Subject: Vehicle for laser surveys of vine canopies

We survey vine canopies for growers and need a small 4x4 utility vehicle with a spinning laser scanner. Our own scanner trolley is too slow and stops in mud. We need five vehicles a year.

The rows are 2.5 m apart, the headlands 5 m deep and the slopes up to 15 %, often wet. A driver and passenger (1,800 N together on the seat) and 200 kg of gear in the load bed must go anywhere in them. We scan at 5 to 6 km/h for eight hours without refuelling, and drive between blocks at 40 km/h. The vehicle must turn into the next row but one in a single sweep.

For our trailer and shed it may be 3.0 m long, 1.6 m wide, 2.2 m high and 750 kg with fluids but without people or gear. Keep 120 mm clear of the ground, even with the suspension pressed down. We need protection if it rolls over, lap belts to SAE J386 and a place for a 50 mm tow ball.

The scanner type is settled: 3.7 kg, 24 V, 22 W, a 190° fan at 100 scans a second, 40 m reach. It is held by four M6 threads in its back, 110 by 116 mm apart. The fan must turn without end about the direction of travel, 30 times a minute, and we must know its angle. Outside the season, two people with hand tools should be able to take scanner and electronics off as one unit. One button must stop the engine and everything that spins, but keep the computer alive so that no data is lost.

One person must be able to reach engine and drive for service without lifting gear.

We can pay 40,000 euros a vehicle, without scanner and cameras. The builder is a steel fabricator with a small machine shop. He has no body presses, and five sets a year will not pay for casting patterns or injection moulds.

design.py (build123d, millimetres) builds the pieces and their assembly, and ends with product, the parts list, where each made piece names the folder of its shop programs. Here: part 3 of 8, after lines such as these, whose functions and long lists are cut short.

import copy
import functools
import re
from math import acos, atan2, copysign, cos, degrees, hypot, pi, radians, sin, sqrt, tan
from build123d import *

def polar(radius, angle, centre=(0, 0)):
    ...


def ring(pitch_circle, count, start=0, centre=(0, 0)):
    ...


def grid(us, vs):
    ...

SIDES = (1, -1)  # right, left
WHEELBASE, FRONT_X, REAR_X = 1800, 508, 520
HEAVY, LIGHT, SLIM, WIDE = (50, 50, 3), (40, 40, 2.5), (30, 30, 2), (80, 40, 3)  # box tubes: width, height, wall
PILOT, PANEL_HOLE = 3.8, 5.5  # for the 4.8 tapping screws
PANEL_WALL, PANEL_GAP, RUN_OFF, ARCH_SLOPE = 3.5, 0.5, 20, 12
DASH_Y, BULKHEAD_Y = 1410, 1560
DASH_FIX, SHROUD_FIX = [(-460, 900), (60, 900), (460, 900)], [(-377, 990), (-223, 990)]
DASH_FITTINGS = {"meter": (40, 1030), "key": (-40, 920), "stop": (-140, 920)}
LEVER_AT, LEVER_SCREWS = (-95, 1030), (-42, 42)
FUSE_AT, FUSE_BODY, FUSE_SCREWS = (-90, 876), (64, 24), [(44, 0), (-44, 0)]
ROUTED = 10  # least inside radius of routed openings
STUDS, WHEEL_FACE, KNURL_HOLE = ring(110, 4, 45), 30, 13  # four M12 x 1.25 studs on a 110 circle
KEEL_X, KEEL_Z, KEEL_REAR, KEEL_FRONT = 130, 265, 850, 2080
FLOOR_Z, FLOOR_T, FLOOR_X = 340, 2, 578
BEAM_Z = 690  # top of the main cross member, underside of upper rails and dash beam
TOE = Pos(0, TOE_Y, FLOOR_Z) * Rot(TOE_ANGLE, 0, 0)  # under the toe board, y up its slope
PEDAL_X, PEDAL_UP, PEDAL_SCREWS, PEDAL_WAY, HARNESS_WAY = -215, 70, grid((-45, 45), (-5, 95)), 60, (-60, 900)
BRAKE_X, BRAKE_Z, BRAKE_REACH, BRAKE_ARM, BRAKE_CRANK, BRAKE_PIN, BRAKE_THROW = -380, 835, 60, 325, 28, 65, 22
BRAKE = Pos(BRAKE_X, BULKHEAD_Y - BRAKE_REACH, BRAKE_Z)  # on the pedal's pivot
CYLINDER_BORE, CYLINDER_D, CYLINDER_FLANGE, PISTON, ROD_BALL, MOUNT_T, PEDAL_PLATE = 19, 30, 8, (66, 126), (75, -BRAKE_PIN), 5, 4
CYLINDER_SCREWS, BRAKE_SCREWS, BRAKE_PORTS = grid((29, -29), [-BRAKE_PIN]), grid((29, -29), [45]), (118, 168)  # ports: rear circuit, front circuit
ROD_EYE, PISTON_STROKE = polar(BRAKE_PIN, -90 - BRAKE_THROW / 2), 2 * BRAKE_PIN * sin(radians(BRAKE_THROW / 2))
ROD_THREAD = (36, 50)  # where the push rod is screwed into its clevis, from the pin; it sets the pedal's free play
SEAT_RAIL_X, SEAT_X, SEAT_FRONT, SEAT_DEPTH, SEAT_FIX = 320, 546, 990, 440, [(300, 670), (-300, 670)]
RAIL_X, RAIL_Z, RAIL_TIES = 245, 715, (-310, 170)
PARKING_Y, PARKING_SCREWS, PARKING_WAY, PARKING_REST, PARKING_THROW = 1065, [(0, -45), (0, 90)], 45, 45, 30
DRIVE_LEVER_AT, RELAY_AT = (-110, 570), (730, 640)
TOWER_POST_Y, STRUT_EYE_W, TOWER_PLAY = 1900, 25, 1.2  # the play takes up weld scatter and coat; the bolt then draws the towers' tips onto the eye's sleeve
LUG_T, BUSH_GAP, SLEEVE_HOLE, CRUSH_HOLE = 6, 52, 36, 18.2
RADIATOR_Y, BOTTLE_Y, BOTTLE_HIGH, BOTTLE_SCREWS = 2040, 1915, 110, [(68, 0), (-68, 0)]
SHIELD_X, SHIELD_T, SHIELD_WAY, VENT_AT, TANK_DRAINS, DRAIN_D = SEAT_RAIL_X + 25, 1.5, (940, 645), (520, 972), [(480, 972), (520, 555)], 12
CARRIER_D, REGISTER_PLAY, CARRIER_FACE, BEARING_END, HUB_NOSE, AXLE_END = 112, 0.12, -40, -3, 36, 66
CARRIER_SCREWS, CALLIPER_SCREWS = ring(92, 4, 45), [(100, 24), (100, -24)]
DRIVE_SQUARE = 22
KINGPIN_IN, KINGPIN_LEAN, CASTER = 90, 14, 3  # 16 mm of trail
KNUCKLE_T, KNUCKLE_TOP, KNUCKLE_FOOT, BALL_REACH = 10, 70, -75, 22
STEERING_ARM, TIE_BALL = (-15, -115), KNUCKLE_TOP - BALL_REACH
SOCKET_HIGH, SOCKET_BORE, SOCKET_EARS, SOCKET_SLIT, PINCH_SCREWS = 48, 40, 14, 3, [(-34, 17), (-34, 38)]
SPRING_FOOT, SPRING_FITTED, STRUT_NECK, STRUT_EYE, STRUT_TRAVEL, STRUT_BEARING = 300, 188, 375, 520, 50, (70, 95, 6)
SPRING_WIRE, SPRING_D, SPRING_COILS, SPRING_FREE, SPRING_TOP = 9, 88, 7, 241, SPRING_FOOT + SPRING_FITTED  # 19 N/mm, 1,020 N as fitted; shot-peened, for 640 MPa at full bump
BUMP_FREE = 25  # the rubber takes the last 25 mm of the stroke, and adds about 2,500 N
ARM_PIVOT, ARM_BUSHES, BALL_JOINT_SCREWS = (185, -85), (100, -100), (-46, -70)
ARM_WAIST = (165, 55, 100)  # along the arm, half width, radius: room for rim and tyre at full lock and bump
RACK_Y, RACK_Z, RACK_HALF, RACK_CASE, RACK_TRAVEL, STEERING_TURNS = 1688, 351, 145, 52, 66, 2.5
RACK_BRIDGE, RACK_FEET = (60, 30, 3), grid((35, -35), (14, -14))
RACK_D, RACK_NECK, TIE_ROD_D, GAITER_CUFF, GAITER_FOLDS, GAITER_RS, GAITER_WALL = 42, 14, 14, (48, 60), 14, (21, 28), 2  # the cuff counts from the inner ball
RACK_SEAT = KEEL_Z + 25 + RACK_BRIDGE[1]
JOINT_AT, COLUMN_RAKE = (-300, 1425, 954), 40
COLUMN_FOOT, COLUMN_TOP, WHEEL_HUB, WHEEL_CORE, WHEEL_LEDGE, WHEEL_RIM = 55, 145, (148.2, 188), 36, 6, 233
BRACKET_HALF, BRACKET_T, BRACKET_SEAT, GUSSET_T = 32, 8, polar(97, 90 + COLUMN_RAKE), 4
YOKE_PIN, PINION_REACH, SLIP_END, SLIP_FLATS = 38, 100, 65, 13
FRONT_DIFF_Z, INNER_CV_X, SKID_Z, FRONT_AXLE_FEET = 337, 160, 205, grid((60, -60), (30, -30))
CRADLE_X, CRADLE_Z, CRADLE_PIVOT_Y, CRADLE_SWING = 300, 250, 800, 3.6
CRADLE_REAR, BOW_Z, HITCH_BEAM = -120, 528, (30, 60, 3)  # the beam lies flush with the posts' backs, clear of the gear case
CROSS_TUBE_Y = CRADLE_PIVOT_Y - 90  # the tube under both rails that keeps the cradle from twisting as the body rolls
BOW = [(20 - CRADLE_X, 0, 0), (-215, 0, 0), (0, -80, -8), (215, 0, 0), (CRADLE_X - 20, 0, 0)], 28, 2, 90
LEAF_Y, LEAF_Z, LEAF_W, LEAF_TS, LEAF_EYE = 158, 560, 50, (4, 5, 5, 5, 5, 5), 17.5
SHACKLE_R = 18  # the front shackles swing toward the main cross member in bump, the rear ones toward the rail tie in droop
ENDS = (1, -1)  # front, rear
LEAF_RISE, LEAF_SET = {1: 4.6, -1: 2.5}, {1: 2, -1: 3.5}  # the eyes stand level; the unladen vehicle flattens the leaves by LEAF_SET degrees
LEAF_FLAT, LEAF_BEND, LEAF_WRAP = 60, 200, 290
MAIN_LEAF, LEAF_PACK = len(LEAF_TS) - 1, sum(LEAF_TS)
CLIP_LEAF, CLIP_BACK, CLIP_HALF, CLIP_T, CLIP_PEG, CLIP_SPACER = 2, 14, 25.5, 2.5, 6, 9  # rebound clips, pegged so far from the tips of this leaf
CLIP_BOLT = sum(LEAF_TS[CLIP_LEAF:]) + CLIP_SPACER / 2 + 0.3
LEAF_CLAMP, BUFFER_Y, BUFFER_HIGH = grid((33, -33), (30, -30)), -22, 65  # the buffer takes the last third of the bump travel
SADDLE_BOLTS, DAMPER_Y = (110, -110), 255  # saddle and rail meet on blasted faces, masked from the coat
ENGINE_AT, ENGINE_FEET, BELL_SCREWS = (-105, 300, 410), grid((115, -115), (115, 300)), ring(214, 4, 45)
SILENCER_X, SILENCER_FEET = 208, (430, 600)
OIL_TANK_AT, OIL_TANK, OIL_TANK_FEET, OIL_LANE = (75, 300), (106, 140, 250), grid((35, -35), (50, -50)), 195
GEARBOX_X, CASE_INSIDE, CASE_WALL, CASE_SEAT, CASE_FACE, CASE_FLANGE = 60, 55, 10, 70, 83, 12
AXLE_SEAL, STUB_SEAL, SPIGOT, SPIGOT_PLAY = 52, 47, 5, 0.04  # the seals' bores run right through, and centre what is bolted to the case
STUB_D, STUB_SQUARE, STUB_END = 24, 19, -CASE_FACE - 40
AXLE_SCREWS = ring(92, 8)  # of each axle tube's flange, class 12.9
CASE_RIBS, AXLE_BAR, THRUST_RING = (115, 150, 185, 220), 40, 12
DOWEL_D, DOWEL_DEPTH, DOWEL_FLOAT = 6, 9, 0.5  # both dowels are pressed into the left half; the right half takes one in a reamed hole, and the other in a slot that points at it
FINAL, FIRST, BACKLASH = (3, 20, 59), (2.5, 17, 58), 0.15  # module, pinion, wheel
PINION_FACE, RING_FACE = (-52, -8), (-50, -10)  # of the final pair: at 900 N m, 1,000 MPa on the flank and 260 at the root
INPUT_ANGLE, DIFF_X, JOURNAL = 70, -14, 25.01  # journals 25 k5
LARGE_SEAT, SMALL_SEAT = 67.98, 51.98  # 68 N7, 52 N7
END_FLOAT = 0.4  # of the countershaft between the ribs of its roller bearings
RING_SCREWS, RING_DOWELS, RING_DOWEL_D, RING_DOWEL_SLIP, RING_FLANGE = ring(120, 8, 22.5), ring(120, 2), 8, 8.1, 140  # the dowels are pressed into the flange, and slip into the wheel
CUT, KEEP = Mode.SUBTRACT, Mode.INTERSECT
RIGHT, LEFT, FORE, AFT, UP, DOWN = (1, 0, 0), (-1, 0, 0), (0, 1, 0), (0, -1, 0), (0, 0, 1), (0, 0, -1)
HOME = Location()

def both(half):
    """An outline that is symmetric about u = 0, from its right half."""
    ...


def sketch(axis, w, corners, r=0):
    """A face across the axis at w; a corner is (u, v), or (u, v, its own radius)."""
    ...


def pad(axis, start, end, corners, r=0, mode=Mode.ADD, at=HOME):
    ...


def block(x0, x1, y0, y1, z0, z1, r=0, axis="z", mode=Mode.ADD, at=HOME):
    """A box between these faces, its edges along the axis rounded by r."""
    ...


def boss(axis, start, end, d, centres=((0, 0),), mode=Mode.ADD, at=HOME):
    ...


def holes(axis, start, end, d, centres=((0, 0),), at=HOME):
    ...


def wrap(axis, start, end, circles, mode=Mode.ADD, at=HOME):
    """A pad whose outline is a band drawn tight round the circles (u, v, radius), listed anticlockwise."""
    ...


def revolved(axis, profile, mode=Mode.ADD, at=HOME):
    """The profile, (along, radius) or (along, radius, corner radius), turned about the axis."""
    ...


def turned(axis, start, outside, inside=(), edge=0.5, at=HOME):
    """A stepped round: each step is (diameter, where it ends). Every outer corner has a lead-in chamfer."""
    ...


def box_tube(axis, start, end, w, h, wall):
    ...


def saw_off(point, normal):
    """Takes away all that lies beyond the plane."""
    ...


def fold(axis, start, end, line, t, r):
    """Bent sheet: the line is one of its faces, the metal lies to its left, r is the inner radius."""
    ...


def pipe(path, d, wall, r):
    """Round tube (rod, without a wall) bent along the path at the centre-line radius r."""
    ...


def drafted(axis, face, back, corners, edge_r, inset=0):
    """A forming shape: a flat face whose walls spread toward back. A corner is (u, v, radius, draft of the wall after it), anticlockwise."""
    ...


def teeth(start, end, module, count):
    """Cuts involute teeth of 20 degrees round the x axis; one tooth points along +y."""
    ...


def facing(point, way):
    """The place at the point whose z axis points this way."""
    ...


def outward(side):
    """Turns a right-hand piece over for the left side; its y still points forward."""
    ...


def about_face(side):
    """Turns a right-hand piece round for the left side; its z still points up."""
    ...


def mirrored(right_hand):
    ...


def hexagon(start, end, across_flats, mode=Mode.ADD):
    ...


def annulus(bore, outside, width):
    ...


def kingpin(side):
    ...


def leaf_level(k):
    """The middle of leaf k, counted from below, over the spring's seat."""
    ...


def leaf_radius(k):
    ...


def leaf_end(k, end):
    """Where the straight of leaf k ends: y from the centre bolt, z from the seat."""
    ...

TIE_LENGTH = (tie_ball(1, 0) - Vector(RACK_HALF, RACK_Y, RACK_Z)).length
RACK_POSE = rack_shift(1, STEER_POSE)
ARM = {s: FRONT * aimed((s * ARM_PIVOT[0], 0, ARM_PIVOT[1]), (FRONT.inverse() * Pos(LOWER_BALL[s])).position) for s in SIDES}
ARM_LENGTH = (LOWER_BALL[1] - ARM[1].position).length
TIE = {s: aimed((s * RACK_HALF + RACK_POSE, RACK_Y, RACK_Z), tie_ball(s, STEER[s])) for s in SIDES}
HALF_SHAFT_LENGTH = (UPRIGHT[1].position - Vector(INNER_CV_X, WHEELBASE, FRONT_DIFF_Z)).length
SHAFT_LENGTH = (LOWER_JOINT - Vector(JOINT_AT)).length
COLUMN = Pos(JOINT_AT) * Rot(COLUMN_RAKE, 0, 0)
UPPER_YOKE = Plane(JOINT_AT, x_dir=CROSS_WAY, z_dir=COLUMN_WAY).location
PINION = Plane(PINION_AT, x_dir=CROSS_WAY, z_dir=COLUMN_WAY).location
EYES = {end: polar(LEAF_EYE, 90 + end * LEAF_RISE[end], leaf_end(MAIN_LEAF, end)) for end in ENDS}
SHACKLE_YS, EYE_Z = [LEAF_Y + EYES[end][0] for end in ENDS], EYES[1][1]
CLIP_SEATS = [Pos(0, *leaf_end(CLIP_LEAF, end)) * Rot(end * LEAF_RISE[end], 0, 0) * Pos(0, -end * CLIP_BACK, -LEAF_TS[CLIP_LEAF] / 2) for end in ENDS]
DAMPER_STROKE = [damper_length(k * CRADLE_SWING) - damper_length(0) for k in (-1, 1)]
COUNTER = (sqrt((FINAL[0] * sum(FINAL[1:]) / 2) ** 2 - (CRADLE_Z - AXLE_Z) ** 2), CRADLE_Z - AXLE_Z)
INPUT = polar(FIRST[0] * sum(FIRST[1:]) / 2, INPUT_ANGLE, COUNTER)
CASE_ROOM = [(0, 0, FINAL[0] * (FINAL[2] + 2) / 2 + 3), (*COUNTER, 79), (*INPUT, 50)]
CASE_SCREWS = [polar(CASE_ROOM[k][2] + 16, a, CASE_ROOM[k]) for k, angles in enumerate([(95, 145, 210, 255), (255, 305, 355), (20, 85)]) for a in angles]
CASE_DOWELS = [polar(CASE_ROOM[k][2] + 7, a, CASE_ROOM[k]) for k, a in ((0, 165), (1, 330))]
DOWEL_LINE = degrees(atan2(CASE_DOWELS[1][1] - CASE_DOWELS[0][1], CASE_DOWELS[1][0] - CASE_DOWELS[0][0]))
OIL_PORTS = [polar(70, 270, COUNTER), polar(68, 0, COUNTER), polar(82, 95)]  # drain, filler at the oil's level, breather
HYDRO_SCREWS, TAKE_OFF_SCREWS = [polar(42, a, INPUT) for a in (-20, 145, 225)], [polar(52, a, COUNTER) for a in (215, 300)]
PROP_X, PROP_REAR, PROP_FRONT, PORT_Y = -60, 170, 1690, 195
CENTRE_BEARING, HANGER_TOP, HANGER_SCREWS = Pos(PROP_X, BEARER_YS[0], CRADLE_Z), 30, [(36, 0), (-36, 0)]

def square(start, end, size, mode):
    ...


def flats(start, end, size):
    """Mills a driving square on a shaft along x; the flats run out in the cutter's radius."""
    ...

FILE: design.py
def make_hub():
    with BuildPart() as part:
        turned("x", CARRIER_FACE + 0.5, [(40.02, BEARING_END), (50, 14), (136, WHEEL_FACE - 4), (60, HUB_NOSE)], [(32, -10), (DRIVE_SQUARE, HUB_NOSE)])
        square(-10, HUB_NOSE, DRIVE_SQUARE + 0.05, CUT)
        holes("x", 14, WHEEL_FACE, KNURL_HOLE, STUDS)
    return part.part


def make_bearing_carrier():
    with BuildPart() as part:
        turned("x", CARRIER_FACE, [(CARRIER_D - REGISTER_PLAY, 2)], [(71.98, BEARING_END), (64, 2)])
        holes("x", CARRIER_FACE, CARRIER_FACE + 20, 8, CARRIER_SCREWS)
    return part.part


def make_hub_bearing_outer():
    return annulus(61, 72, BEARING_END - CARRIER_FACE)


def make_hub_bearing_inner():
    return inner_ring(40, 51, 60.9, BEARING_END - CARRIER_FACE)


def make_brake_disc():
    with BuildPart() as part:
        face = WHEEL_FACE
        revolved("x", [(face, 30.2), (face, 73), (-2, 73), (-2, 110), (-6, 110), (-6, 69), (face - 4, 69), (face - 4, 30.2)])
        holes("x", 20, face, 13, STUDS)
    return part.part


def make_calliper():
    with BuildPart() as part:
        block(CARRIER_FACE, 14, 78, 124, -36, 36, 10, "x")
        block(-6.3, -1.7, 70, 112, -40, 40, mode=CUT)
        holes("x", CARRIER_FACE, CARRIER_FACE + 20, 8, CALLIPER_SCREWS)
    return part.part


def make_rear_calliper():
    with BuildPart() as part:
        add(make_calliper())
        block(CARRIER_FACE - 24, CARRIER_FACE + 20, 116, 132, -20, 20, 5, "x")  # parking cam, with the ports for hose and cable
    return part.part


# ---- Front suspension ----
def inner_ring(bore, land, balls, width):
    """A bearing's inner ring with its ball set."""
    with BuildPart() as part:
        turned("z", 0, [(land, 1), (balls, width - 1), (land, width)], [(bore, width)], edge=0)
    return part.part


def ball(at, r, mode=Mode.ADD):
    with Locations(at):
        Sphere(r, mode=mode)


def ball_stud():
    with BuildPart() as part:
        turned("z", 0, [(12, BALL_REACH - 2), (17, BALL_REACH), (12, BALL_REACH + 26)], edge=0)
        ball((0, 0, 0), 13)
        hexagon(BALL_REACH + 20, BALL_REACH + 26, 6, CUT)  # holds the stud while its nut is tightened
    return part.part


def make_right_knuckle():
    with BuildPart() as part:
        slope, web = tan(radians(KINGPIN_LEAN)), CARRIER_FACE - KNUCKLE_T
        on = lambda u, s: tuple((kingpin(1) * Pos(u, 0, s)).position)[::2]
        (x0, z0), (x1, z1) = on(-45, KNUCKLE_TOP), on(-17, KNUCKLE_FOOT)
        fold("y", -46, 46, [(x0, z0), (web, z0 + (web - x0) * slope), (web, z1 + (web - x1) * slope), (x1, z1)], KNUCKLE_T, 15)
        block(web, CARRIER_FACE, 35, 115, -39, 39, 10, "x")
        u, y = STEERING_ARM
        pad("z", KNUCKLE_TOP, KNUCKLE_TOP + KNUCKLE_T, [(-45, -46), (u - 17, y - 17, 14), (u + 14, y - 17, 14), (15, -46)], at=kingpin(1))
        for k in SIDES:
            pad("z", KNUCKLE_FOOT - KNUCKLE_T, KNUCKLE_FOOT, [(-17, k * 10), (8, k * 46), (-17, k * 46)], mode=CUT, at=kingpin(1))
        holes("x", web, CARRIER_FACE, 62)
        holes("x", web, CARRIER_FACE, 8.5, CARRIER_SCREWS + CALLIPER_SCREWS)
        holes("z", KNUCKLE_TOP, KNUCKLE_TOP + KNUCKLE_T, 12.1, [STEERING_ARM], kingpin(1))
        holes("z", KNUCKLE_FOOT - KNUCKLE_T, KNUCKLE_FOOT, 12.1, at=kingpin(1))
    return part.part


def make_left_knuckle():
    return mirrored(make_right_knuckle())


def socket_blank():
    with BuildPart() as part:
        boss("z", 0, SOCKET_HIGH, 52)
        block(-44, 0, -SOCKET_EARS, SOCKET_EARS, 0, SOCKET_HIGH, 2)
        fillet([e for e in part.edges().filter_by(Axis.Z) if -30 < e.center().X < -10], 8.5)
        holes("z", 0, SOCKET_HIGH, SOCKET_BORE)
        holes("y", -SOCKET_EARS, SOCKET_EARS, 8.5, PINCH_SCREWS)
    return part.part


def make_strut_socket():
    """A slit collar that two screws draw shut on the strut; the weld round its foot stops short of the ears."""
    with BuildPart() as part:
        add(socket_blank())
        block(-45, 0, -SOCKET_SLIT / 2, SOCKET_SLIT / 2, 0, SOCKET_HIGH, mode=CUT)
    return part.part


def make_strut_body():
    with BuildPart() as part:
        turned("z", KNUCKLE_TOP + KNUCKLE_T, [(SOCKET_BORE - 0.03, SPRING_FOOT - 4), (94, SPRING_FOOT), (68, SPRING_FOOT + 6), (40, STRUT_NECK)])
        holes("z", SPRING_FOOT - STRUT_TRAVEL, SPRING_FOOT + 10 + STRUT_TRAVEL, 32.1)
        holes("z", SPRING_FOOT, STRUT_NECK, 18.1)
    return part.part


def make_strut_rod():
    with BuildPart() as part:
        turned("z", SPRING_FOOT, [(32, SPRING_FOOT + 10), (18, SPRING_TOP - 6), (12, SPRING_TOP + 8)])
    return part.part


def make_strut_mount():
    with BuildPart() as part:
        seat = SPRING_TOP + STRUT_BEARING[2]
        turned("z", SPRING_TOP - 6, [(68, SPRING_TOP), (STRUT_BEARING[0] - 0.1, seat), (94, seat + 4), (20, STRUT_EYE)])
        holes("z", SPRING_TOP - 6, SPRING_TOP + 12, 12)
        boss("y", -STRUT_EYE_W / 2, STRUT_EYE_W / 2, 30, [(0, STRUT_EYE)])
        holes("y", -15, 15, 12.1, [(0, STRUT_EYE)])
    return part.part


def make_strut_bearing():
    return annulus(*STRUT_BEARING)


def make_bump_stop():
    with BuildPart() as part:
        length, bore = SPRING_TOP - 6 - STRUT_NECK - BUMP_FREE, 17.4
        revolved("z", [(0, bore / 2), (0, 19), (10, 23, 4), (18, 20, 3), (30, 26, 4), (40, 23, 3), (52, 27, 4), (length, 27), (length, bore / 2)])
    return part.part


def make_coil_spring():
    return annulus(SPRING_D - 2 * SPRING_WIRE, SPRING_D, SPRING_FITTED)


def make_lower_arm():
    with BuildPart() as part:
        y = ARM_BUSHES[0]
        half = [(ARM_LENGTH + 27, 20, 18), ARM_WAIST, (45, y + 21, 30), (18, y + 21), (18, y - 21), (45, y - 21, 20)]
        pad("z", -4, 4, [*half, (175, 0, 20), *[(c[0], -c[1], *c[2:]) for c in half[::-1]]])
        holes("z", -4, 4, 36.4, [(ARM_LENGTH, 0)])
        holes("z", -4, 4, 8.5, [(ARM_LENGTH + x, 0) for x in BALL_JOINT_SCREWS])
    return part.part


def make_pivot_sleeve():
    with BuildPart() as part:
        turned("y", -25, [(SLEEVE_HOLE - 0.1, 25)], [(30, 25)])  # in the upper rails its welds are dressed flush
    return part.part


def make_pivot_bush():
    with BuildPart() as part:
        turned("y", 0.2 - BUSH_GAP / 2, [(30.08, BUSH_GAP / 2 - 0.2)], [(18.25, BUSH_GAP / 2 - 0.2)], edge=1)
    return part.part


def make_pivot_spacer():
    with BuildPart() as part:
        turned("y", -BUSH_GAP / 2, [(18, BUSH_GAP / 2)], [(12.2, BUSH_GAP / 2)], edge=0.3)  # the bolt clamps it, the bush turns on it
    return part.part


def make_ball_joint_cup():
    with BuildPart() as part:
        boss("z", -4, 5, 36)
        wrap("z", -18, -4, [(0, 0, 21), (BALL_JOINT_SCREWS[1], 0, 11)])
        ball((0, 0, 0), 13.05, CUT)
        holes("z", -18, -4, 8, [(x, 0) for x in BALL_JOINT_SCREWS])
    return part.part


def make_ball_joint_stud():
    return ball_stud()


# ---- Steering ----
PIVOTS = [*(ARM[s] * Pos(0, y, 0) for s, y in grid(SIDES, ARM_BUSHES)), *(Pos(s * CRADLE_X, CRADLE_PIVOT_Y, CRADLE_Z) * Rot(0, 0, 90) for s in SIDES)]
LEAF_EYES = [Pos(s * RAIL_X, y, LEAF_Z + EYE_Z) * Rot(0, 0, 90) for s, y in grid(SIDES, SHACKLE_YS)]
HANGERS = [Pos(s * RAIL_X, y, RAIL_Z) * Rot(0, 0, 90) for s, y in grid(SIDES, SHACKLE_YS)]
RACK, COLUMN_KEY = Pos(0, RACK_Y, RACK_Z), Pos(0, 5.5, WHEEL_HUB[0] + 19) * Rot(0, 90, 0)


def make_rack_housing():
    with BuildPart() as part:
        boss("x", -RACK_CASE, RACK_CASE, RACK_D)
        for side in SIDES:  # necks for the gaiters
            turned("x", RACK_CASE, [(RACK_D, RACK_CASE + RACK_NECK)], [(36, RACK_CASE + RACK_NECK)], 0, outward(side))
        block(-46, 46, -24, 24, RACK_SEAT - RACK_Z, -6, 6)
        boss("z", -16, 45, 32, at=RACK.inverse() * PINION)
        holes("x", -RACK_CASE, RACK_CASE, 22.1)
        holes("z", -12, 45, 15.1, at=RACK.inverse() * PINION)
        holes("z", RACK_SEAT - RACK_Z, -12.5, 8, RACK_FEET)
    return part.part


def make_rack_bar():
    with BuildPart() as part:
        collar, end = RACK_CASE + RACK_TRAVEL, RACK_HALF - 19  # the collars are the lock stops
        turned("x", -end, [(30, -collar), (22, collar), (30, end)])
        for side in SIDES:
            holes("x", side * end, side * (end - 20), 12)
    return part.part


def make_steering_pinion():
    with BuildPart() as part:
        turned("z", -11.8, [(15, 45.2), (22, 48), (16, PINION_REACH - 22.5)])
        holes("x", -15, 15, 6, [(0, PINION_REACH - YOKE_PIN)])
    return part.part


def make_tie_rod():
    with BuildPart() as part:
        revolved("x", [(-5, 0), (-5, 17), (16, 17), (26, TIE_ROD_D / 2), (TIE_LENGTH, TIE_ROD_D / 2), (TIE_LENGTH, 0)])
        pad("x", 135, 165, ring(22, 6))  # toe adjuster
        boss("z", -17, 5, 34, [(TIE_LENGTH, 0)])
        for x in (0, TIE_LENGTH):
            ball((x, 0, 0), 13.05, CUT)
    return part.part


def rack_gaiter(side):
    neck, end = RACK_CASE + RACK_NECK, RACK_HALF + side * RACK_POSE + GAITER_CUFF[0]
    folds = [(neck + 1 + (end - neck - 1) * k / (2 * GAITER_FOLDS), GAITER_RS[k % 2]) for k in range(1, 2 * GAITER_FOLDS + 1)]
    grip, rod = RACK_D / 2 - 0.2, (RACK * outward(side)).inverse() * TIE[side]
    with BuildPart() as part:
        revolved("x", [(neck - 12, grip), (neck - 12, grip + GAITER_WALL), (neck + 1, grip + GAITER_WALL), *folds, (end + GAITER_WALL, GAITER_RS[0]), (end + GAITER_WALL, 0), (end, 0),
                       *[(x, r - GAITER_WALL) for x, r in folds[::-1]], (neck + 1, grip)])
        boss("x", GAITER_CUFF[0] + 1, GAITER_CUFF[1], TIE_ROD_D + 2 * GAITER_WALL, at=rod)
        turned("x", neck - 10, [(RACK_D + 5.5, neck - 3)], [(RACK_D + 1, neck - 3)], edge=0)
        boss("x", GAITER_CUFF[1] - 7, GAITER_CUFF[1] - 1, TIE_ROD_D + 5.5, at=rod)
        holes("x", GAITER_CUFF[0] - 3, GAITER_CUFF[1], TIE_ROD_D - 0.4, at=rod)
    return part.part


def make_right_rack_gaiter():
    return rack_gaiter(1)


def make_left_rack_gaiter():
    return rack_gaiter(-1)


def make_rack_end_stud():
    with BuildPart() as part:
        boss("x", -34, 0, 12)
        ball((0, 0, 0), 13)
    return part.part


def make_tie_rod_stud():
    return ball_stud()


def make_column_post():
    with BuildPart() as part:
        box_tube("z", 0, 320, *LIGHT)
    return part.part


def make_column_bracket():
    with BuildPart() as part:
        knee, wall = polar(50, COLUMN_RAKE, BRACKET_SEAT), BULKHEAD_Y - FLOOR_T - JOINT_AT[1] - BRACKET_T
        fold("x", -BRACKET_HALF, BRACKET_HALF, [polar(-26, COLUMN_RAKE, BRACKET_SEAT), knee, (wall, knee[1]), (wall, BEAM_Z + 10 - JOINT_AT[2])], BRACKET_T, 12)
        holes("z", 90, 110, 32.2, at=Rot(COLUMN_RAKE, 0, 0))
    return part.part


def make_column_gusset():
    """Two of them stand under the bracket, from the column tube to the bulkhead."""
    with BuildPart() as part:
        tip, knee, wall = polar(-10, COLUMN_RAKE, BRACKET_SEAT), polar(50, COLUMN_RAKE, BRACKET_SEAT), BULKHEAD_Y - FLOOR_T - JOINT_AT[1] - BRACKET_T
        pad("x", -GUSSET_T / 2, GUSSET_T / 2, [tip, (tip[0], 62), (-10, 62, 30), (wall - 12, -50), (wall, -50), (wall, knee[1], 14), (*knee, 14)])
    return part.part


def make_column_tube():
    with BuildPart() as part:
        turned("z", 0, [(32, COLUMN_TOP - COLUMN_FOOT)], [(26, COLUMN_TOP - COLUMN_FOOT)])
    return part.part


def make_column_bush():
    with BuildPart() as part:
        turned("z", -3, [(32, 0), (26.08, 20)], [(20.15, 20)])
    return part.part

def make_steering_shaft():
    with BuildPart() as part:
        foot, top = WHEEL_HUB
        turned("z", 22, [(16, COLUMN_FOOT - 3.2), (20, foot), (17, top - 2), (9.4, top + 2), (12, top + 19)])
        add(COLUMN_KEY * key(5, 5, 28), mode=CUT)
        holes("x", -10, 10, 6, [(0, YOKE_PIN)], COLUMN.inverse() * UPPER_YOKE)
    return part.part


def make_steering_wheel():
    with BuildPart() as part:
        foot, top = WHEEL_HUB
        with Locations((0, 0, WHEEL_RIM)):
            Torus(156, 13)
        revolved("z", [(foot, 0), (foot, 30), (top, 42, 20), (top + 22, 40, 6), (top + 22, 0)])
        for angle in (0, 120, 240):
            loft([Rot(0, 0, angle) * sketch("x", x, both([(w, z - 7), (w, z + 7)]), 5) for x, w, z in ((28, 20, top), (156, 11, WHEEL_RIM))])
        hexagon(foot, top - WHEEL_LEDGE, WHEEL_CORE + 0.4, CUT)
        holes("z", foot, top, 26.4)  # the ledge round this hole is shut in between the core's shoulder and the wide washer
        holes("z", top, top + 22, 40)
    return part.part


def core_blank():
    with BuildPart() as part:
        length = WHEEL_HUB[1] - WHEEL_HUB[0]
        hexagon(0, length - WHEEL_LEDGE, WHEEL_CORE)
        boss("z", 0, length, 26)
        holes("z", 0, 50, 17.1)
    return part.part


def make_wheel_core():
    with BuildPart() as part:
        add(core_blank())
        block(0, 10.8, -2.5, 2.5, 0, 50, mode=CUT)
    return part.part


def fork(end):
    boss("z", 18, end, 30)
    for k in SIDES:
        pad("x", k * 12, k * 17, [(-7, 26), (-7, -7, 7), (7, -7, 7), (7, 26)])
    holes("x", -17, 17, 8.05)


def make_yoke():
    with BuildPart() as part:
        fork(COLUMN_FOOT - 3.2)
        holes("z", 22, COLUMN_FOOT, 16.05)
        holes("x", -15, 15, 6, [(0, YOKE_PIN)])
    return part.part


def make_slip_yoke():
    """The lower shaft's flats slide in it: 43 mm inward, if the rack is pushed back."""
    with BuildPart() as bore:
        boss("z", 22, 2 * SLIP_END, 16.05)
        block(-9, 9, -SLIP_FLATS / 2 - 0.03, SLIP_FLATS / 2 + 0.03, 22, 2 * SLIP_END, mode=KEEP)
    with BuildPart() as part:
        fork(40)
        boss("z", 40, 2 * SLIP_END, 24)
        add(bore.part, mode=CUT)
    return part.part


def make_yoke_cross():
    with BuildPart() as part:
        block(-6, 6, -6, 6, -6, 6)
        for axis in "xy":
            turned(axis, -17, [(8, -11.9), (10, 11.9), (8, 17)], edge=0)
    return part.part


def make_lower_shaft():
    with BuildPart() as part:
        end = round(SHAFT_LENGTH) - SLIP_END
        boss("z", 22, end, 16)
        holes("x", -8, 8, 6, [(0, YOKE_PIN)])
        for k in SIDES:
            block(-8, 8, k * SLIP_FLATS / 2, k * 30, end - 115, end + 20, 8, "x", CUT)
    return part.part


def make_column_shroud():
    with BuildPart() as part:
        face = DASH_Y - JOINT_AT[1]
        for inset, mode in ((0, Mode.ADD), (3, CUT)):
            add(Rot(COLUMN_RAKE, 0, 0) * drafted("z", 135, -40, [(-58, -38, 22, 2), (58, -38, 22, 2), (58, 110, 22, 2), (-58, 110, 22, 2)], 12, inset), mode=mode)
            if not inset:
                block(-88, 88, face - 3, face, SHROUD_FIX[0][1] - JOINT_AT[2] - 12, SHROUD_FIX[0][1] - JOINT_AT[2] + 12, 8, "y")
        saw_off((0, face, 0), FORE)
        holes("z", 125, 140, 33, at=Rot(COLUMN_RAKE, 0, 0))
        holes("y", face - 3, face, 3.6, [(x - JOINT_AT[0], z - JOINT_AT[2]) for x, z in SHROUD_FIX])
    return part.part


def make_dash_stay():
    with BuildPart() as part:
        depth = BULKHEAD_Y - FLOOR_T - DASH_Y - PANEL_WALL
        fold("x", -20, 20, [(0, 14), (0, -22), (depth, -22), (depth, 14)], 2, 2)
        holes("y", 0, 2, PILOT)
    return part.part


# ---- Driver's controls ----
def panel_fitting(steps):
    """A round unit on an M20 x 1.5 bush; the panel's face is z = 0."""
    with BuildPart() as part:
        turned("z", -16, [(20, 0), *steps], edge=1)
    return part.part


ON_DASH = {name: facing((x, DASH_Y, z), AFT) for name, (x, z) in DASH_FITTINGS.items()}
PEDAL = TOE * Pos(PEDAL_X, PEDAL_UP, 20)
CYLINDER, ROD_WAY = BRAKE * Pos(0, 0, -BRAKE_PIN), Vector(ROD_BALL) - Vector(ROD_EYE)
PUSH_ROD = BRAKE * Pos(0, *ROD_EYE) * Rot(degrees(atan2(ROD_WAY.Y, ROD_WAY.X)), 0, 0)
FUSE_BOX = Pos(FUSE_AT[0], DASH_Y, FUSE_AT[1])
RADIATOR = Pos(0, RADIATOR_Y, KEEL_Z + 25)
PEDAL_REST, PEDAL_THROW, LEVER_THROW = 25, 15, 15
LEVER = Pos(LEVER_AT[0], DASH_Y - 14, LEVER_AT[1])
DRIVE_LEVER = Pos(DRIVE_LEVER_AT[0], SEAT_FRONT + 14, DRIVE_LEVER_AT[1]) * Rot(0, 0, 180)
PARKING = Pos(0, PARKING_Y, FLOOR_Z + FLOOR_T + 40)


def make_meter():
    return panel_fitting([(96, 18), (84, 21)])


def make_key_switch():
    with BuildPart() as part:
        add(panel_fitting([(30, 6)]))
        block(-11, 11, -1.5, 1.5, 5, 32, 4, "y")
    return part.part


def make_stop_button():
    return panel_fitting([(30, 8), (20, 18), (40, 30)])


def make_fuse_box():
    with BuildPart() as part:
        w, h = FUSE_BODY
        block(-w / 2, w / 2, 0, 26, -h / 2, h / 2, ROUTED, "y")
        block(-52, 52, -4, 0, -18, 18, 8, "y")
        block(-36, 36, -16, -4, -16, 16, 4, "y")  # lid
        holes("y", -4, 0, PANEL_HOLE, FUSE_SCREWS)
    return part.part


def make_lever_gate():
    with BuildPart() as part:
        block(-16, 16, 10, 14, -52, 52, 8, "y")
        block(-12, 12, -18, 10, -26, 26, 9, "x")
        for k in SIDES:
            block(-3.1, 3.1, -4, 4, 0, 60, mode=CUT, at=Rot(40 + k * LEVER_THROW, 0, 0))
        pad("x", -3.1, 3.1, [(0, 0), polar(60, 130 - LEVER_THROW), polar(60, 130 + LEVER_THROW)], mode=CUT)
        holes("x", -8.1, 8.1, 14.1)
        holes("y", 10, 14, PANEL_HOLE, grid([0], LEVER_SCREWS))
    return part.part


def make_range_lever():
    with BuildPart() as part:
        boss("x", -8, 8, 14)
        block(-3, 3, -4, 4, 0, 80)
        revolved("z", [(70, 0), (70, 9), (95, 19, 12), (108, 14, 6), (108, 0)])
    return part.part


def make_drive_lever_gate():
    return make_lever_gate()


def make_drive_lever():
    return make_range_lever()


def make_parking_ratchet():
    with BuildPart() as part:
        ends = (PARKING_REST, PARKING_REST + PARKING_THROW)
        block(-25, 25, -58, 103, -40, -36, 8)
        pad("x", -16, 16, [(-26, -36), (66, -36), (66, 0, 20), (30, 42, 20), (-26, 42, 20)])
        for angle in ends:
            block(-6.1, 6.1, 0, 90, -10, 10, mode=CUT, at=Rot(angle, 0, 0))
        pad("x", -6.1, 6.1, [(0, 0), *(polar(90, angle) for angle in ends)], mode=CUT)
        holes("x", -11.1, 11.1, 24.1)
        holes("z", -40, -36, 9, PARKING_SCREWS)
    return part.part


def make_parking_lever():
    with BuildPart() as part:
        boss("x", -11, 11, 24)
        block(-6, 6, 0, 165, -10, 10)
        turned("y", 160, [(30, 265), (14, 275)], edge=3)  # grip and release button
    return part.part


def make_pedal_base():
    with BuildPart() as part:
        block(-55, 55, -35, 110, -18, -13.3, 8)
        for k in SIDES:
            block(k * 28.2, k * 34, -10, 10, -15, 10, 5, "x")
        boss("x", -30, 30, 8)
        block(-10, 10, 80, 95, -32, -3, at=Rot(PEDAL_REST - PEDAL_THROW, 0, 0))
        holes("z", -18, -13, 9, PEDAL_SCREWS)
    return part.part


def make_pedal():
    with BuildPart() as part:
        block(-28, 28, -25, 150, -3, 3, 6)
        boss("x", -28, 28, 16)
        boss("x", -24, 24, 4, [(y, 3) for y in range(40, 150, 15)])
        holes("x", -28, 28, 8.1)
    return part.part


def make_brake_pedal_base():
    with BuildPart() as part:
        wall = BRAKE_REACH - FLOOR_T
        block(-42, 42, wall - PEDAL_PLATE, wall, -90, 62, 8, "y")
        for k in SIDES:
            pad("x", k * 12.2, k * 16, [(wall, -45), (wall, 60), (-30, 48, 10), (-22, -18, 16)])
            boss("x", -14, 14, 10, [(-k * 13, 36)], at=Rot(k * BRAKE_THROW / 2, 0, 0))  # stops for the pedal's tail
        boss("x", -19, 19, 12)
        boss("x", 14, 36, 18, [(22, 22)])  # lamp switch
        holes("y", wall - PEDAL_PLATE, wall, 22, [(0, -BRAKE_PIN)])
        holes("y", wall - PEDAL_PLATE, wall, 9, CYLINDER_SCREWS + BRAKE_SCREWS)
    return part.part


def make_brake_pedal():
    with BuildPart() as part:
        knee, tread = (0, -BRAKE_PIN, 18), Rot(-BRAKE_CRANK, 0, 0) * Pos(0, 0, -BRAKE_ARM)
        for end in ((0, 0, 15), (*polar(BRAKE_ARM, -90 - BRAKE_CRANK), 10)):
            wrap("x", -5, 5, [knee, end])
        block(-5, 5, -8, 8, 0, 44, 3, "x")
        boss("x", -12, 12, 24)
        boss("x", -10, 10, 8, [knee[:2]])
        block(-40, 40, -16, -6, -28, 28, 10, "y", at=tread)
        boss("x", -32, 32, 4, grid([-16], range(-18, 19, 12)), at=tread)
        holes("x", -12, 12, 12.1)
    return part.part


def make_pedal_clevis():
    with BuildPart() as part:
        block(-9, 9, -9, 30, -8, 8, 6, "x")
        block(-5.2, 5.2, -9, 23, -8, 8, mode=CUT)
        boss("y", 28, ROD_THREAD[1], 12)
        holes("y", ROD_THREAD[0] - 4, ROD_THREAD[1], 8)
        holes("x", -9, 9, 8.1)
    return part.part


def make_push_rod():
    with BuildPart() as part:
        boss("y", ROD_THREAD[0], ROD_WAY.length, 8)
        ball((0, ROD_WAY.length, 0), 6)
    return part.part


def make_master_cylinder():
    with BuildPart() as part:
        face = BRAKE_REACH + MOUNT_T
        turned("y", BRAKE_REACH - 1, [(CYLINDER_D, face + 130)], edge=1)
        wrap("y", face, face + CYLINDER_FLANGE, [(CYLINDER_SCREWS[0][0], 0, 11), (0, 4, 17), (CYLINDER_SCREWS[1][0], 0, 11), (0, -4, 17)])
        boss("x", 0, 22, 16, grid(BRAKE_PORTS, [0]))
        boss("z", 0, 26, 18, grid([0], BRAKE_PORTS))
        block(-28, 28, face + 28, face + 120, 24, 74, 12)  # reservoir, with a chamber for each circuit
        turned("z", 72, [(36, 80), (46, 94)], edge=1, at=Pos(0, face + 74, 0))
        holes("y", BRAKE_REACH - 1, PISTON[0], CYLINDER_BORE - 3)
        holes("y", PISTON[0], PISTON[1] + PISTON_STROKE + 0.2, CYLINDER_BORE + 0.05)
        holes("y", face, face + CYLINDER_FLANGE, 9, [(x, 0) for x, _ in CYLINDER_SCREWS])
    return part.part


def make_master_piston():
    with BuildPart() as part:
        boss("y", *PISTON, CYLINDER_BORE)
        holes("y", PISTON[0], ROD_BALL[0], 9)
        ball((0, ROD_BALL[0], 0), 6.05, CUT)
    return part.part


# ---- Front drive ----
def cv_bell(at):
    """The bell of a fixed constant-velocity joint, open toward -x."""
    revolved("x", [(-5, 0), (-5, 31), (12, 31, 20), (28, 15), (28, 0)], at=at)
    ball(at, 20.05, CUT)


def make_front_axle_case():
    with BuildPart() as part:
        foot, nose = SKID_Z + 4 - FRONT_DIFF_Z, (PROP_X, CRADLE_Z - FRONT_DIFF_Z)
        turned("x", -100, [(70, -76), (138, -6), (150, 6), (110, 70), (70, 100)], edge=3)
        block(-92, 75, -45, 45, foot, -30, 12)
        boss("y", PROP_FRONT + 20 - WHEELBASE, 0, 60, [nose])
        holes("y", PROP_FRONT - WHEELBASE, 0, 32.1, [nose])
        holes("y", -38.1, 20.1, 52, [nose])
        for start, end, d in ((-100, 100, 30.1), (-68.1, 50.1, 80.1), (-68.1, -50, 126)):
            holes("x", start, end, d)
        holes("z", foot, foot + 18, 8, FRONT_AXLE_FEET)
    return part.part


def make_front_pinion():
    with BuildPart() as part:
        turned("x", 15, [(32, WHEELBASE - 38 - PROP_FRONT), (50, WHEELBASE + 20 - PROP_FRONT)], edge=0.3)
        square(-20, 15, DRIVE_SQUARE, Mode.ADD)
    return part.part


def make_front_crown_wheel():
    with BuildPart() as part:
        turned("x", -68, [(123.6, -52), (80, 50)], [(30.1, 50)])
    return part.part


def make_inner_cv_joint():
    with BuildPart() as part:
        turned("x", 12, [(30, INNER_CV_X - 34), (62, INNER_CV_X + 12)])
        holes("x", INNER_CV_X, INNER_CV_X + 12, 40.1)
        ball((INNER_CV_X, 0, 0), 20.05, CUT)
    return part.part


def make_half_shaft():
    with BuildPart() as part:
        boot = [(34, 9), *[(36 + 7 * k, 25 - 1.5 * k - 5 * (k % 2)) for k in range(7)], (84, 11)]
        revolved("x", [(0, 0), (0, 9), *boot, *[(HALF_SHAFT_LENGTH - x, r) for x, r in boot[::-1]], (HALF_SHAFT_LENGTH, 9), (HALF_SHAFT_LENGTH, 0)])
        for x in (0, HALF_SHAFT_LENGTH):
            ball((x, 0, 0), 20)
    return part.part


def make_outer_cv_joint():
    with BuildPart() as part:
        turned("x", 22 - KINGPIN_IN, [(36, CARRIER_FACE - 6), (50, CARRIER_FACE), (28, -12), (20, AXLE_END)])
        square(-12, HUB_NOSE - 3, DRIVE_SQUARE, Mode.ADD)
        cv_bell(Pos(-KINGPIN_IN, 0, 0))
    return part.part


def make_rear_propeller_shaft():
    with BuildPart() as part:
        turned("x", 22, [(25, CRADLE_PIVOT_Y - PROP_REAR - 30), (36, CRADLE_PIVOT_Y - PROP_REAR - 0.2), (20, CRADLE_PIVOT_Y - COUNTER[0] - 18.2)])
        cv_bell(HOME)
    return part.part


def make_front_propeller_shaft():
    with BuildPart() as part:
        end = PROP_FRONT - CRADLE_PIVOT_Y
        turned("x", 0, [(22, 30), (25, end - 35), (42, end + 15)])
        ball((0, 0, 0), 20)
        square(end - 22, end + 15, DRIVE_SQUARE, CUT)
    return part.part


def make_centre_bearing():
    with BuildPart() as part:
        pad("y", -12, 12, both([(28, -28, 27), (28, HANGER_TOP)]))
        block(-44, 44, -14, 14, HANGER_TOP - 7, HANGER_TOP, 6)
        holes("y", -12, 12, 25.05)
        holes("z", HANGER_TOP - 7, HANGER_TOP, 9, HANGER_SCREWS)
    return part.part


def make_bearing_pad():
    with BuildPart() as part:
        block(25 - KEEL_X - PROP_X, 48, -20, 20, HANGER_TOP, FLOOR_Z - 50 - CRADLE_Z, 3)
        holes("z", HANGER_TOP, FLOOR_Z, 8, HANGER_SCREWS)
    return part.part


# ---- Rear cradle and springs ----
def leaf(k):
    """Leaf k as it lies under the vehicle's weight; the top one has rolled eyes."""
    def half(off, end):
        r = leaf_radius(k) - off
        return [(end * (LEAF_FLAT + r * tan(radians(LEAF_RISE[end] / 2))), leaf_level(k) + off, r), polar(off, 90 + end * LEAF_RISE[end], leaf_end(k, end))]
    under, over = (half(off, -1)[::-1] + half(off, 1) for off in (-LEAF_TS[k] / 2, LEAF_TS[k] / 2))
    with BuildPart() as part:
        pad("x", -LEAF_W / 2, LEAF_W / 2, under + over[::-1])
        holes("z", 0, LEAF_PACK, 13.5 if k == MAIN_LEAF else 8.5)  # the centre bolt, whose head locates the top leaf
        for seat in CLIP_SEATS if k == CLIP_LEAF else ():
            holes("z", 0, LEAF_TS[k], CLIP_PEG, at=seat)
        for end in ENDS if k == MAIN_LEAF else ():
            tip = min(part.faces(), key=lambda f: (f.center() - Vector(0, *leaf_end(k, end))).length)
            revolve(tip, Axis((0, *EYES[end]), (end, 0, 0)), LEAF_WRAP)
    return part.part


CROSS_TUBE = Pos(0, CROSS_TUBE_Y, CRADLE_Z - 25 - WIDE[1] / 2)
SPRING_SEATS = [Pos(s * RAIL_X, LEAF_Y, LEAF_Z) * about_face(s) for s in SIDES]
LEAF_PACKS = [Pos(seat.position) for seat in SPRING_SEATS]
CLIPS = [pack * seat * about_face(s) for s, pack in zip(SIDES, LEAF_PACKS) for seat in CLIP_SEATS]


def make_cradle_rail():
    with BuildPart() as part:
        box_tube("y", CRADLE_REAR - 20, CRADLE_PIVOT_Y + 30, 40, 50, 3)
        holes("x", -20, 20, SLEEVE_HOLE, [(CRADLE_PIVOT_Y, 0)])
        holes("x", -20, 20, CRUSH_HOLE, [(y, 0) for y in (*SADDLE_BOLTS, DAMPER_Y)])
        holes("z", 20, 25, DRAIN_D, [(0, CRADLE_REAR)])  # drains the rear post
    return part.part


def make_cradle_cross_tube():
    with BuildPart() as part:
        box_tube("x", -CRADLE_X - 20, CRADLE_X + 20, *WIDE)
    return part.part


def make_cradle_tube_cap():
    """Shuts the cross tube's end, and laps the rail's outer wall."""
    w, h, wall = WIDE
    with BuildPart() as part:
        block(0, LUG_T, -w / 2 - 5, w / 2 + 5, -h / 2, h / 2 + 40, 5, "x")
        holes("x", 0, LUG_T, 8, [(0, wall + 9 - h / 2)])  # vent
    return part.part


def make_cradle_post():
    with BuildPart() as part:
        box_tube("z", 0, LEAF_Z - 10 - CRADLE_Z - 25, *LIGHT)
    return part.part


def make_cradle_tie():
    with BuildPart() as part:
        box_tube("y", CRADLE_REAR + 20, LEAF_Y - 20, *LIGHT)
    return part.part


def make_hitch_beam():
    with BuildPart() as part:
        box_tube("x", 20 - CRADLE_X, CRADLE_X - 20, *HITCH_BEAM)
    return part.part


def make_bow_tube():
    with BuildPart() as part:
        pipe(*BOW)
    return part.part


def make_v_brace():
    with BuildPart() as part:
        pad("y", -LUG_T, 0, both([(55, -18, 10), (CRADLE_X + 14, 150, 5), (CRADLE_X + 14, 205, 5), (CRADLE_X - 10, 205, 5), (0, 16, 40)]))
    return part.part


def make_hitch_plate():
    with BuildPart() as part:
        pad("z", -5, 5, both([(50, 0), (35, -85, 28)]))
        holes("z", -5, 5, 22.5, [(0, -52)])  # for the shank of a 50 mm tow ball
    return part.part


def make_engine_plate():
    with BuildPart() as part:
        (x, y), edge = OIL_TANK_AT, CRADLE_X + 10
        pad("z", 0, LUG_T, [(-edge, 380), (x - 100, 380), (x - 52, y - 68), (x + 52, y - 68), (x + 100, 380), (edge, 380), (edge, 660), (-edge, 660)], 10)
        holes("z", 0, LUG_T, 9, OIL_TANK_FEET, Pos(x, y, 0))
        holes("z", 0, LUG_T, 32, [(x, y)])  # the return hose
        holes("z", 0, LUG_T, 9, [(ENGINE_AT[0] + x, ENGINE_AT[1] + y) for x, y in ENGINE_FEET] + [(SILENCER_X, y) for y in SILENCER_FEET])
        holes("z", 0, LUG_T, 130, [(ENGINE_AT[0], 515), (105, 515)])
    return part.part


def make_spring_seat():
    with BuildPart() as part:
        block(-47, CRADLE_X - RAIL_X + 26, -45, 45, -10, 0, 8)
        holes("z", -10, 0, 8, [(0, 0), *LEAF_CLAMP])
    return part.part


def make_short_leaf():
    return leaf(0)


def make_second_leaf():
    return leaf(1)


def make_middle_leaf():
    return leaf(2)


def make_fourth_leaf():
    return leaf(3)


def make_fifth_leaf():
    return leaf(4)


def make_main_leaf():
    return leaf(MAIN_LEAF)


def make_rebound_clip():
    with BuildPart() as part:
        fold("y", -10, 10, both([(CLIP_HALF, CLIP_BOLT + 8), (CLIP_HALF, 0)]), CLIP_T, 0.5)
        boss("z", 0, LEAF_TS[CLIP_LEAF] - 0.5, CLIP_PEG + 0.08)
        holes("x", -LEAF_W, LEAF_W, 6.4, [(0, CLIP_BOLT)])
    return part.part


def make_clip_spacer():
    return annulus(6.4, CLIP_SPACER, 2 * CLIP_HALF)


def make_eye_bush():
    with BuildPart() as part:
        turned("y", 0.2 - BUSH_GAP / 2, [(2 * LEAF_EYE - LEAF_TS[-1] + 1.2, BUSH_GAP / 2 - 0.2)], [(18, BUSH_GAP / 2 - 0.2)], edge=1)  # as it is before the eye squeezes it
    return part.part


def make_leaf_clamp():
    with BuildPart() as part:
        block(-47, 47, -45, 45, 0, 10, 8)
        holes("z", 0, 10, 9, LEAF_CLAMP)
        holes("z", 0, 10, 14)
        holes("z", 0, 10, 8, [(0, BUFFER_Y)])
    return part.part


def make_axle_buffer():
    with BuildPart() as part:
        revolved("z", [(-9, 0), (-9, 4), (0, 4), (0, 25), (8, 25), (BUFFER_HIGH, 16, 8), (BUFFER_HIGH, 0)])
    return part.part


def make_shackle():
    with BuildPart() as part:
        drop = LEAF_Z + EYE_Z - RAIL_Z
        wrap("x", -LUG_T / 2, LUG_T / 2, [(0, 0, SHACKLE_R), (0, drop, SHACKLE_R)])
        holes("x", -LUG_T, LUG_T, 12.5, [(0, 0), (0, drop)])
    return part.part


def make_damper_body():
    with BuildPart() as part:
        turned("z", 0, [(16, 45), (38, 300)])
        boss("x", -12, 12, 32)
        holes("x", -12, 12, 18.1)
        holes("z", 230 + DAMPER_STROKE[0], 240 + DAMPER_STROKE[1], 30.1)
        holes("z", 240, 300, 12.1)
    return part.part


def make_damper_rod():
    with BuildPart() as part:
        turned("z", 230 + CRADLE_Z - RAIL_Z, [(30, 240 + CRADLE_Z - RAIL_Z), (12, 0)])
        boss("x", -12, 12, 32)
        holes("x", -12, 12, 18.1)
    return part.part


def make_eye_sleeve():
    with BuildPart() as part:
        turned("x", 0, [(18, 25), (28, 28)], [(12.2, 28)], edge=0.15)
    return part.part


# ---- Transaxle and engine ----
def gear_case(side):
    """One half of the case; the left one carries the hydrostatic unit and the front-drive gearbox. Liquid gasket seals the split."""
    grown = lambda by: [(y, z, r + by) for y, z, r in CASE_ROOM]
    with BuildPart() as part:
        wrap("x", 0, side * (CASE_INSIDE + CASE_WALL), grown(7))
        wrap("x", 0, side * CASE_FLANGE, grown(13))
        boss("x", 0, side * CASE_FLANGE, 20, CASE_SCREWS)
        fillet([e for e in part.edges().filter_by(Axis.X) if any(abs(hypot(e.center().Y - y, e.center().Z - z) - 10) < 0.01 for y, z in CASE_SCREWS) and e.is_interior], 9)
        wrap("x", 0, side * CASE_FACE, [(0, 0, 57), (*COUNTER, 36), (*INPUT, 36)] if side > 0 else [(0, 0, 57), (*COUNTER, 62), (*INPUT, 52)])
        for angle in CASE_RIBS:
            block(side * CASE_INSIDE, side * (CASE_FACE - 4), 50, CASE_ROOM[0][2] + 5, -4, 4, 3, "x", at=Rot(angle, 0, 0))
        fillet([e for e in part.edges().filter_by(Axis.X) if abs(hypot(e.center().Y, e.center().Z) - 57) < 0.01 and e.center().Y < -15 and e.is_interior], 6.5)
        wrap("x", 0, side * CASE_INSIDE, CASE_ROOM, CUT)
        for centres, seat, seal in (([(0, 0)], LARGE_SEAT, AXLE_SEAL), ([COUNTER, INPUT], SMALL_SEAT, STUB_SEAL)):
            for y, z in centres:
                revolved("x", [(side * x, r) for x, r in ((CASE_INSIDE, 0), (CASE_INSIDE, seat / 2 + 0.5), (CASE_INSIDE + 0.5, seat / 2), (CASE_SEAT, seat / 2), (CASE_SEAT, 0))], CUT, Pos(0, y, z))
            blind = side > 0 and seat == SMALL_SEAT
            holes("x", 0, side * (CASE_SEAT + 0.5 if blind else CASE_FACE), seal, centres)
        holes("x", 0, side * CASE_FLANGE, 9 if side > 0 else 8, CASE_SCREWS)
        holes("x", 0, side * DOWEL_DEPTH, DOWEL_D, CASE_DOWELS[:1] if side > 0 else CASE_DOWELS)
        holes("x", side * (CASE_FACE - 20), side * CASE_FACE, 8, AXLE_SCREWS + ([] if side > 0 else HYDRO_SCREWS + TAKE_OFF_SCREWS))
        if side > 0:
            wrap("x", 0, DOWEL_DEPTH, [(*polar(k * DOWEL_FLOAT, DOWEL_LINE, CASE_DOWELS[1]), DOWEL_D / 2) for k in SIDES], CUT)
            holes("x", CASE_INSIDE, CASE_INSIDE + CASE_WALL, 10, OIL_PORTS)
    return part.part


def axle_tube(side):
    """It sits on the flange's spigot and in the brake plate; the three are welded on a mandrel that holds both registers in line."""
    length = REAR_X + CARRIER_FACE - 10 - side * GEARBOX_X - CASE_FACE - 10
    with BuildPart() as part:
        turned("x", -length, [(60, SPIGOT)], [(52, SPIGOT)], edge=0)
    return part.part


def stub_sleeve(length, head, head_length):
    with BuildPart() as part:
        turned("x", -CASE_FACE - length, [(head, head_length - CASE_FACE - length), (36, -CASE_FACE - 1)])
        holes("x", -CASE_FACE - 7, -CASE_FACE, STUB_D + 0.05)
        square(STUB_END - 1, -CASE_FACE, STUB_SQUARE + 0.05, CUT)
    return part.part


def key(width, height, length):
    with BuildPart() as part:
        block(-length / 2, length / 2, 0, height, -width / 2, width / 2, width / 2, "y")
    return part.part


WHEEL_KEY = Pos(26, 11, 0)


def make_right_gear_case():
    return gear_case(1)


def make_left_gear_case():
    return gear_case(-1)


def journal_lead_in():
    """A taper that leads the bearing from the stub up onto its seat."""
    revolved("x", [(-CASE_SEAT, STUB_D / 2), (1 - CASE_SEAT, JOURNAL / 2), (1 - CASE_SEAT, JOURNAL), (-CASE_SEAT, JOURNAL)], mode=CUT)


def make_input_shaft():
    with BuildPart() as part:
        turned("x", STUB_END, [(STUB_D, -CASE_SEAT), (JOURNAL, -CASE_INSIDE), (31, 26), (FIRST[0] * (FIRST[1] + 2), 53), (31, CASE_INSIDE), (JOURNAL, CASE_SEAT)])
        journal_lead_in()
        teeth(26, 53, *FIRST[:2])
        flats(STUB_END - 20, -CASE_FACE + 1, STUB_SQUARE)
    return part.part


def make_countershaft():
    with BuildPart() as part:
        turned("x", STUB_END, [(STUB_D, -CASE_SEAT), (JOURNAL, -CASE_INSIDE), (31, PINION_FACE[0]), (FINAL[0] * (FINAL[1] + 2), PINION_FACE[1]), (38, 0), (30, 52), (JOURNAL, CASE_SEAT)])
        journal_lead_in()
        teeth(*PINION_FACE, *FINAL[:2])
        flats(STUB_END - 20, -CASE_FACE + 1, STUB_SQUARE)
        add(WHEEL_KEY * key(8, 7, 45), mode=CUT)
    return part.part


def make_first_wheel():
    with BuildPart() as part:
        turned("x", 0, [(52, 27), (FIRST[0] * (FIRST[2] + 2), 52)], [(30.02, 52)])
        teeth(27, 52, *FIRST[::2])
        block(0, 52, 0, 18.3, -4, 4, mode=CUT)
    return part.part


def make_wheel_spacer():
    with BuildPart() as part:
        turned("x", 52, [(33.5, CASE_INSIDE - END_FLOAT)], [(25.1, CASE_INSIDE - END_FLOAT)], edge=0.3)
    return part.part


def make_final_wheel():
    with BuildPart() as part:
        start, end = RING_FACE
        turned("x", start, [(FINAL[0] * (FINAL[2] + 2), end)], [(90.04, end)])
        teeth(start, end, *FINAL[::2])
        holes("x", end - 26, end, 10, RING_SCREWS)
        holes("x", start, end, RING_DOWEL_SLIP, RING_DOWELS)
    return part.part


def make_differential_cage():
    with BuildPart() as part:
        turned("x", -CASE_SEAT, [(40, -CASE_INSIDE), (48, RING_FACE[0]), (90, RING_FACE[1]), (RING_FLANGE, 0), (90, 22), (48, CASE_INSIDE), (40, CASE_SEAT)], [(32.5, DIFF_X - 30.1), (60.1, DIFF_X - 1.9), (20, DIFF_X + 1.9), (60.1, DIFF_X + 30.1), (32.5, CASE_SEAT)])
        holes("x", RING_FACE[1], 0, 10.5, RING_SCREWS)
        holes("x", RING_FACE[1], 0, RING_DOWEL_D, RING_DOWELS)
    return part.part


def make_side_gear():
    with BuildPart() as part:
        boss("x", 2, 30, 60)
        square(0, 30, DRIVE_SQUARE + 0.05, CUT)
    return part.part


def make_gear_bearing_outer():
    return annulus(33.7, 52, 15)


def make_gear_bearing_inner():
    return annulus(25, 33.6, 15)


def make_roller_bearing_outer():
    return annulus(44, 52, 15)


def make_roller_bearing_inner():
    return inner_ring(25, 34.7, 43.9, 15)


def make_large_bearing_outer():
    return annulus(59, 68, 15)


def make_large_bearing_inner():
    return inner_ring(40, 49, 58.9, 15)


def make_axle_seal():
    return annulus(32, AXLE_SEAL, 7)


def make_stub_seal():
    return annulus(STUB_D, STUB_SEAL, 7)


def make_right_axle_tube():
    return axle_tube(1)


def make_left_axle_tube():
    return axle_tube(-1)


def make_axle_flange():
    with BuildPart() as part:
        turned("x", -SPIGOT, [(AXLE_SEAL - SPIGOT_PLAY, 0), (114, 10), (51.6, 10 + SPIGOT)], [(40, 10 + SPIGOT)])
        holes("x", 0, 10, 8.5, AXLE_SCREWS)
    return part.part
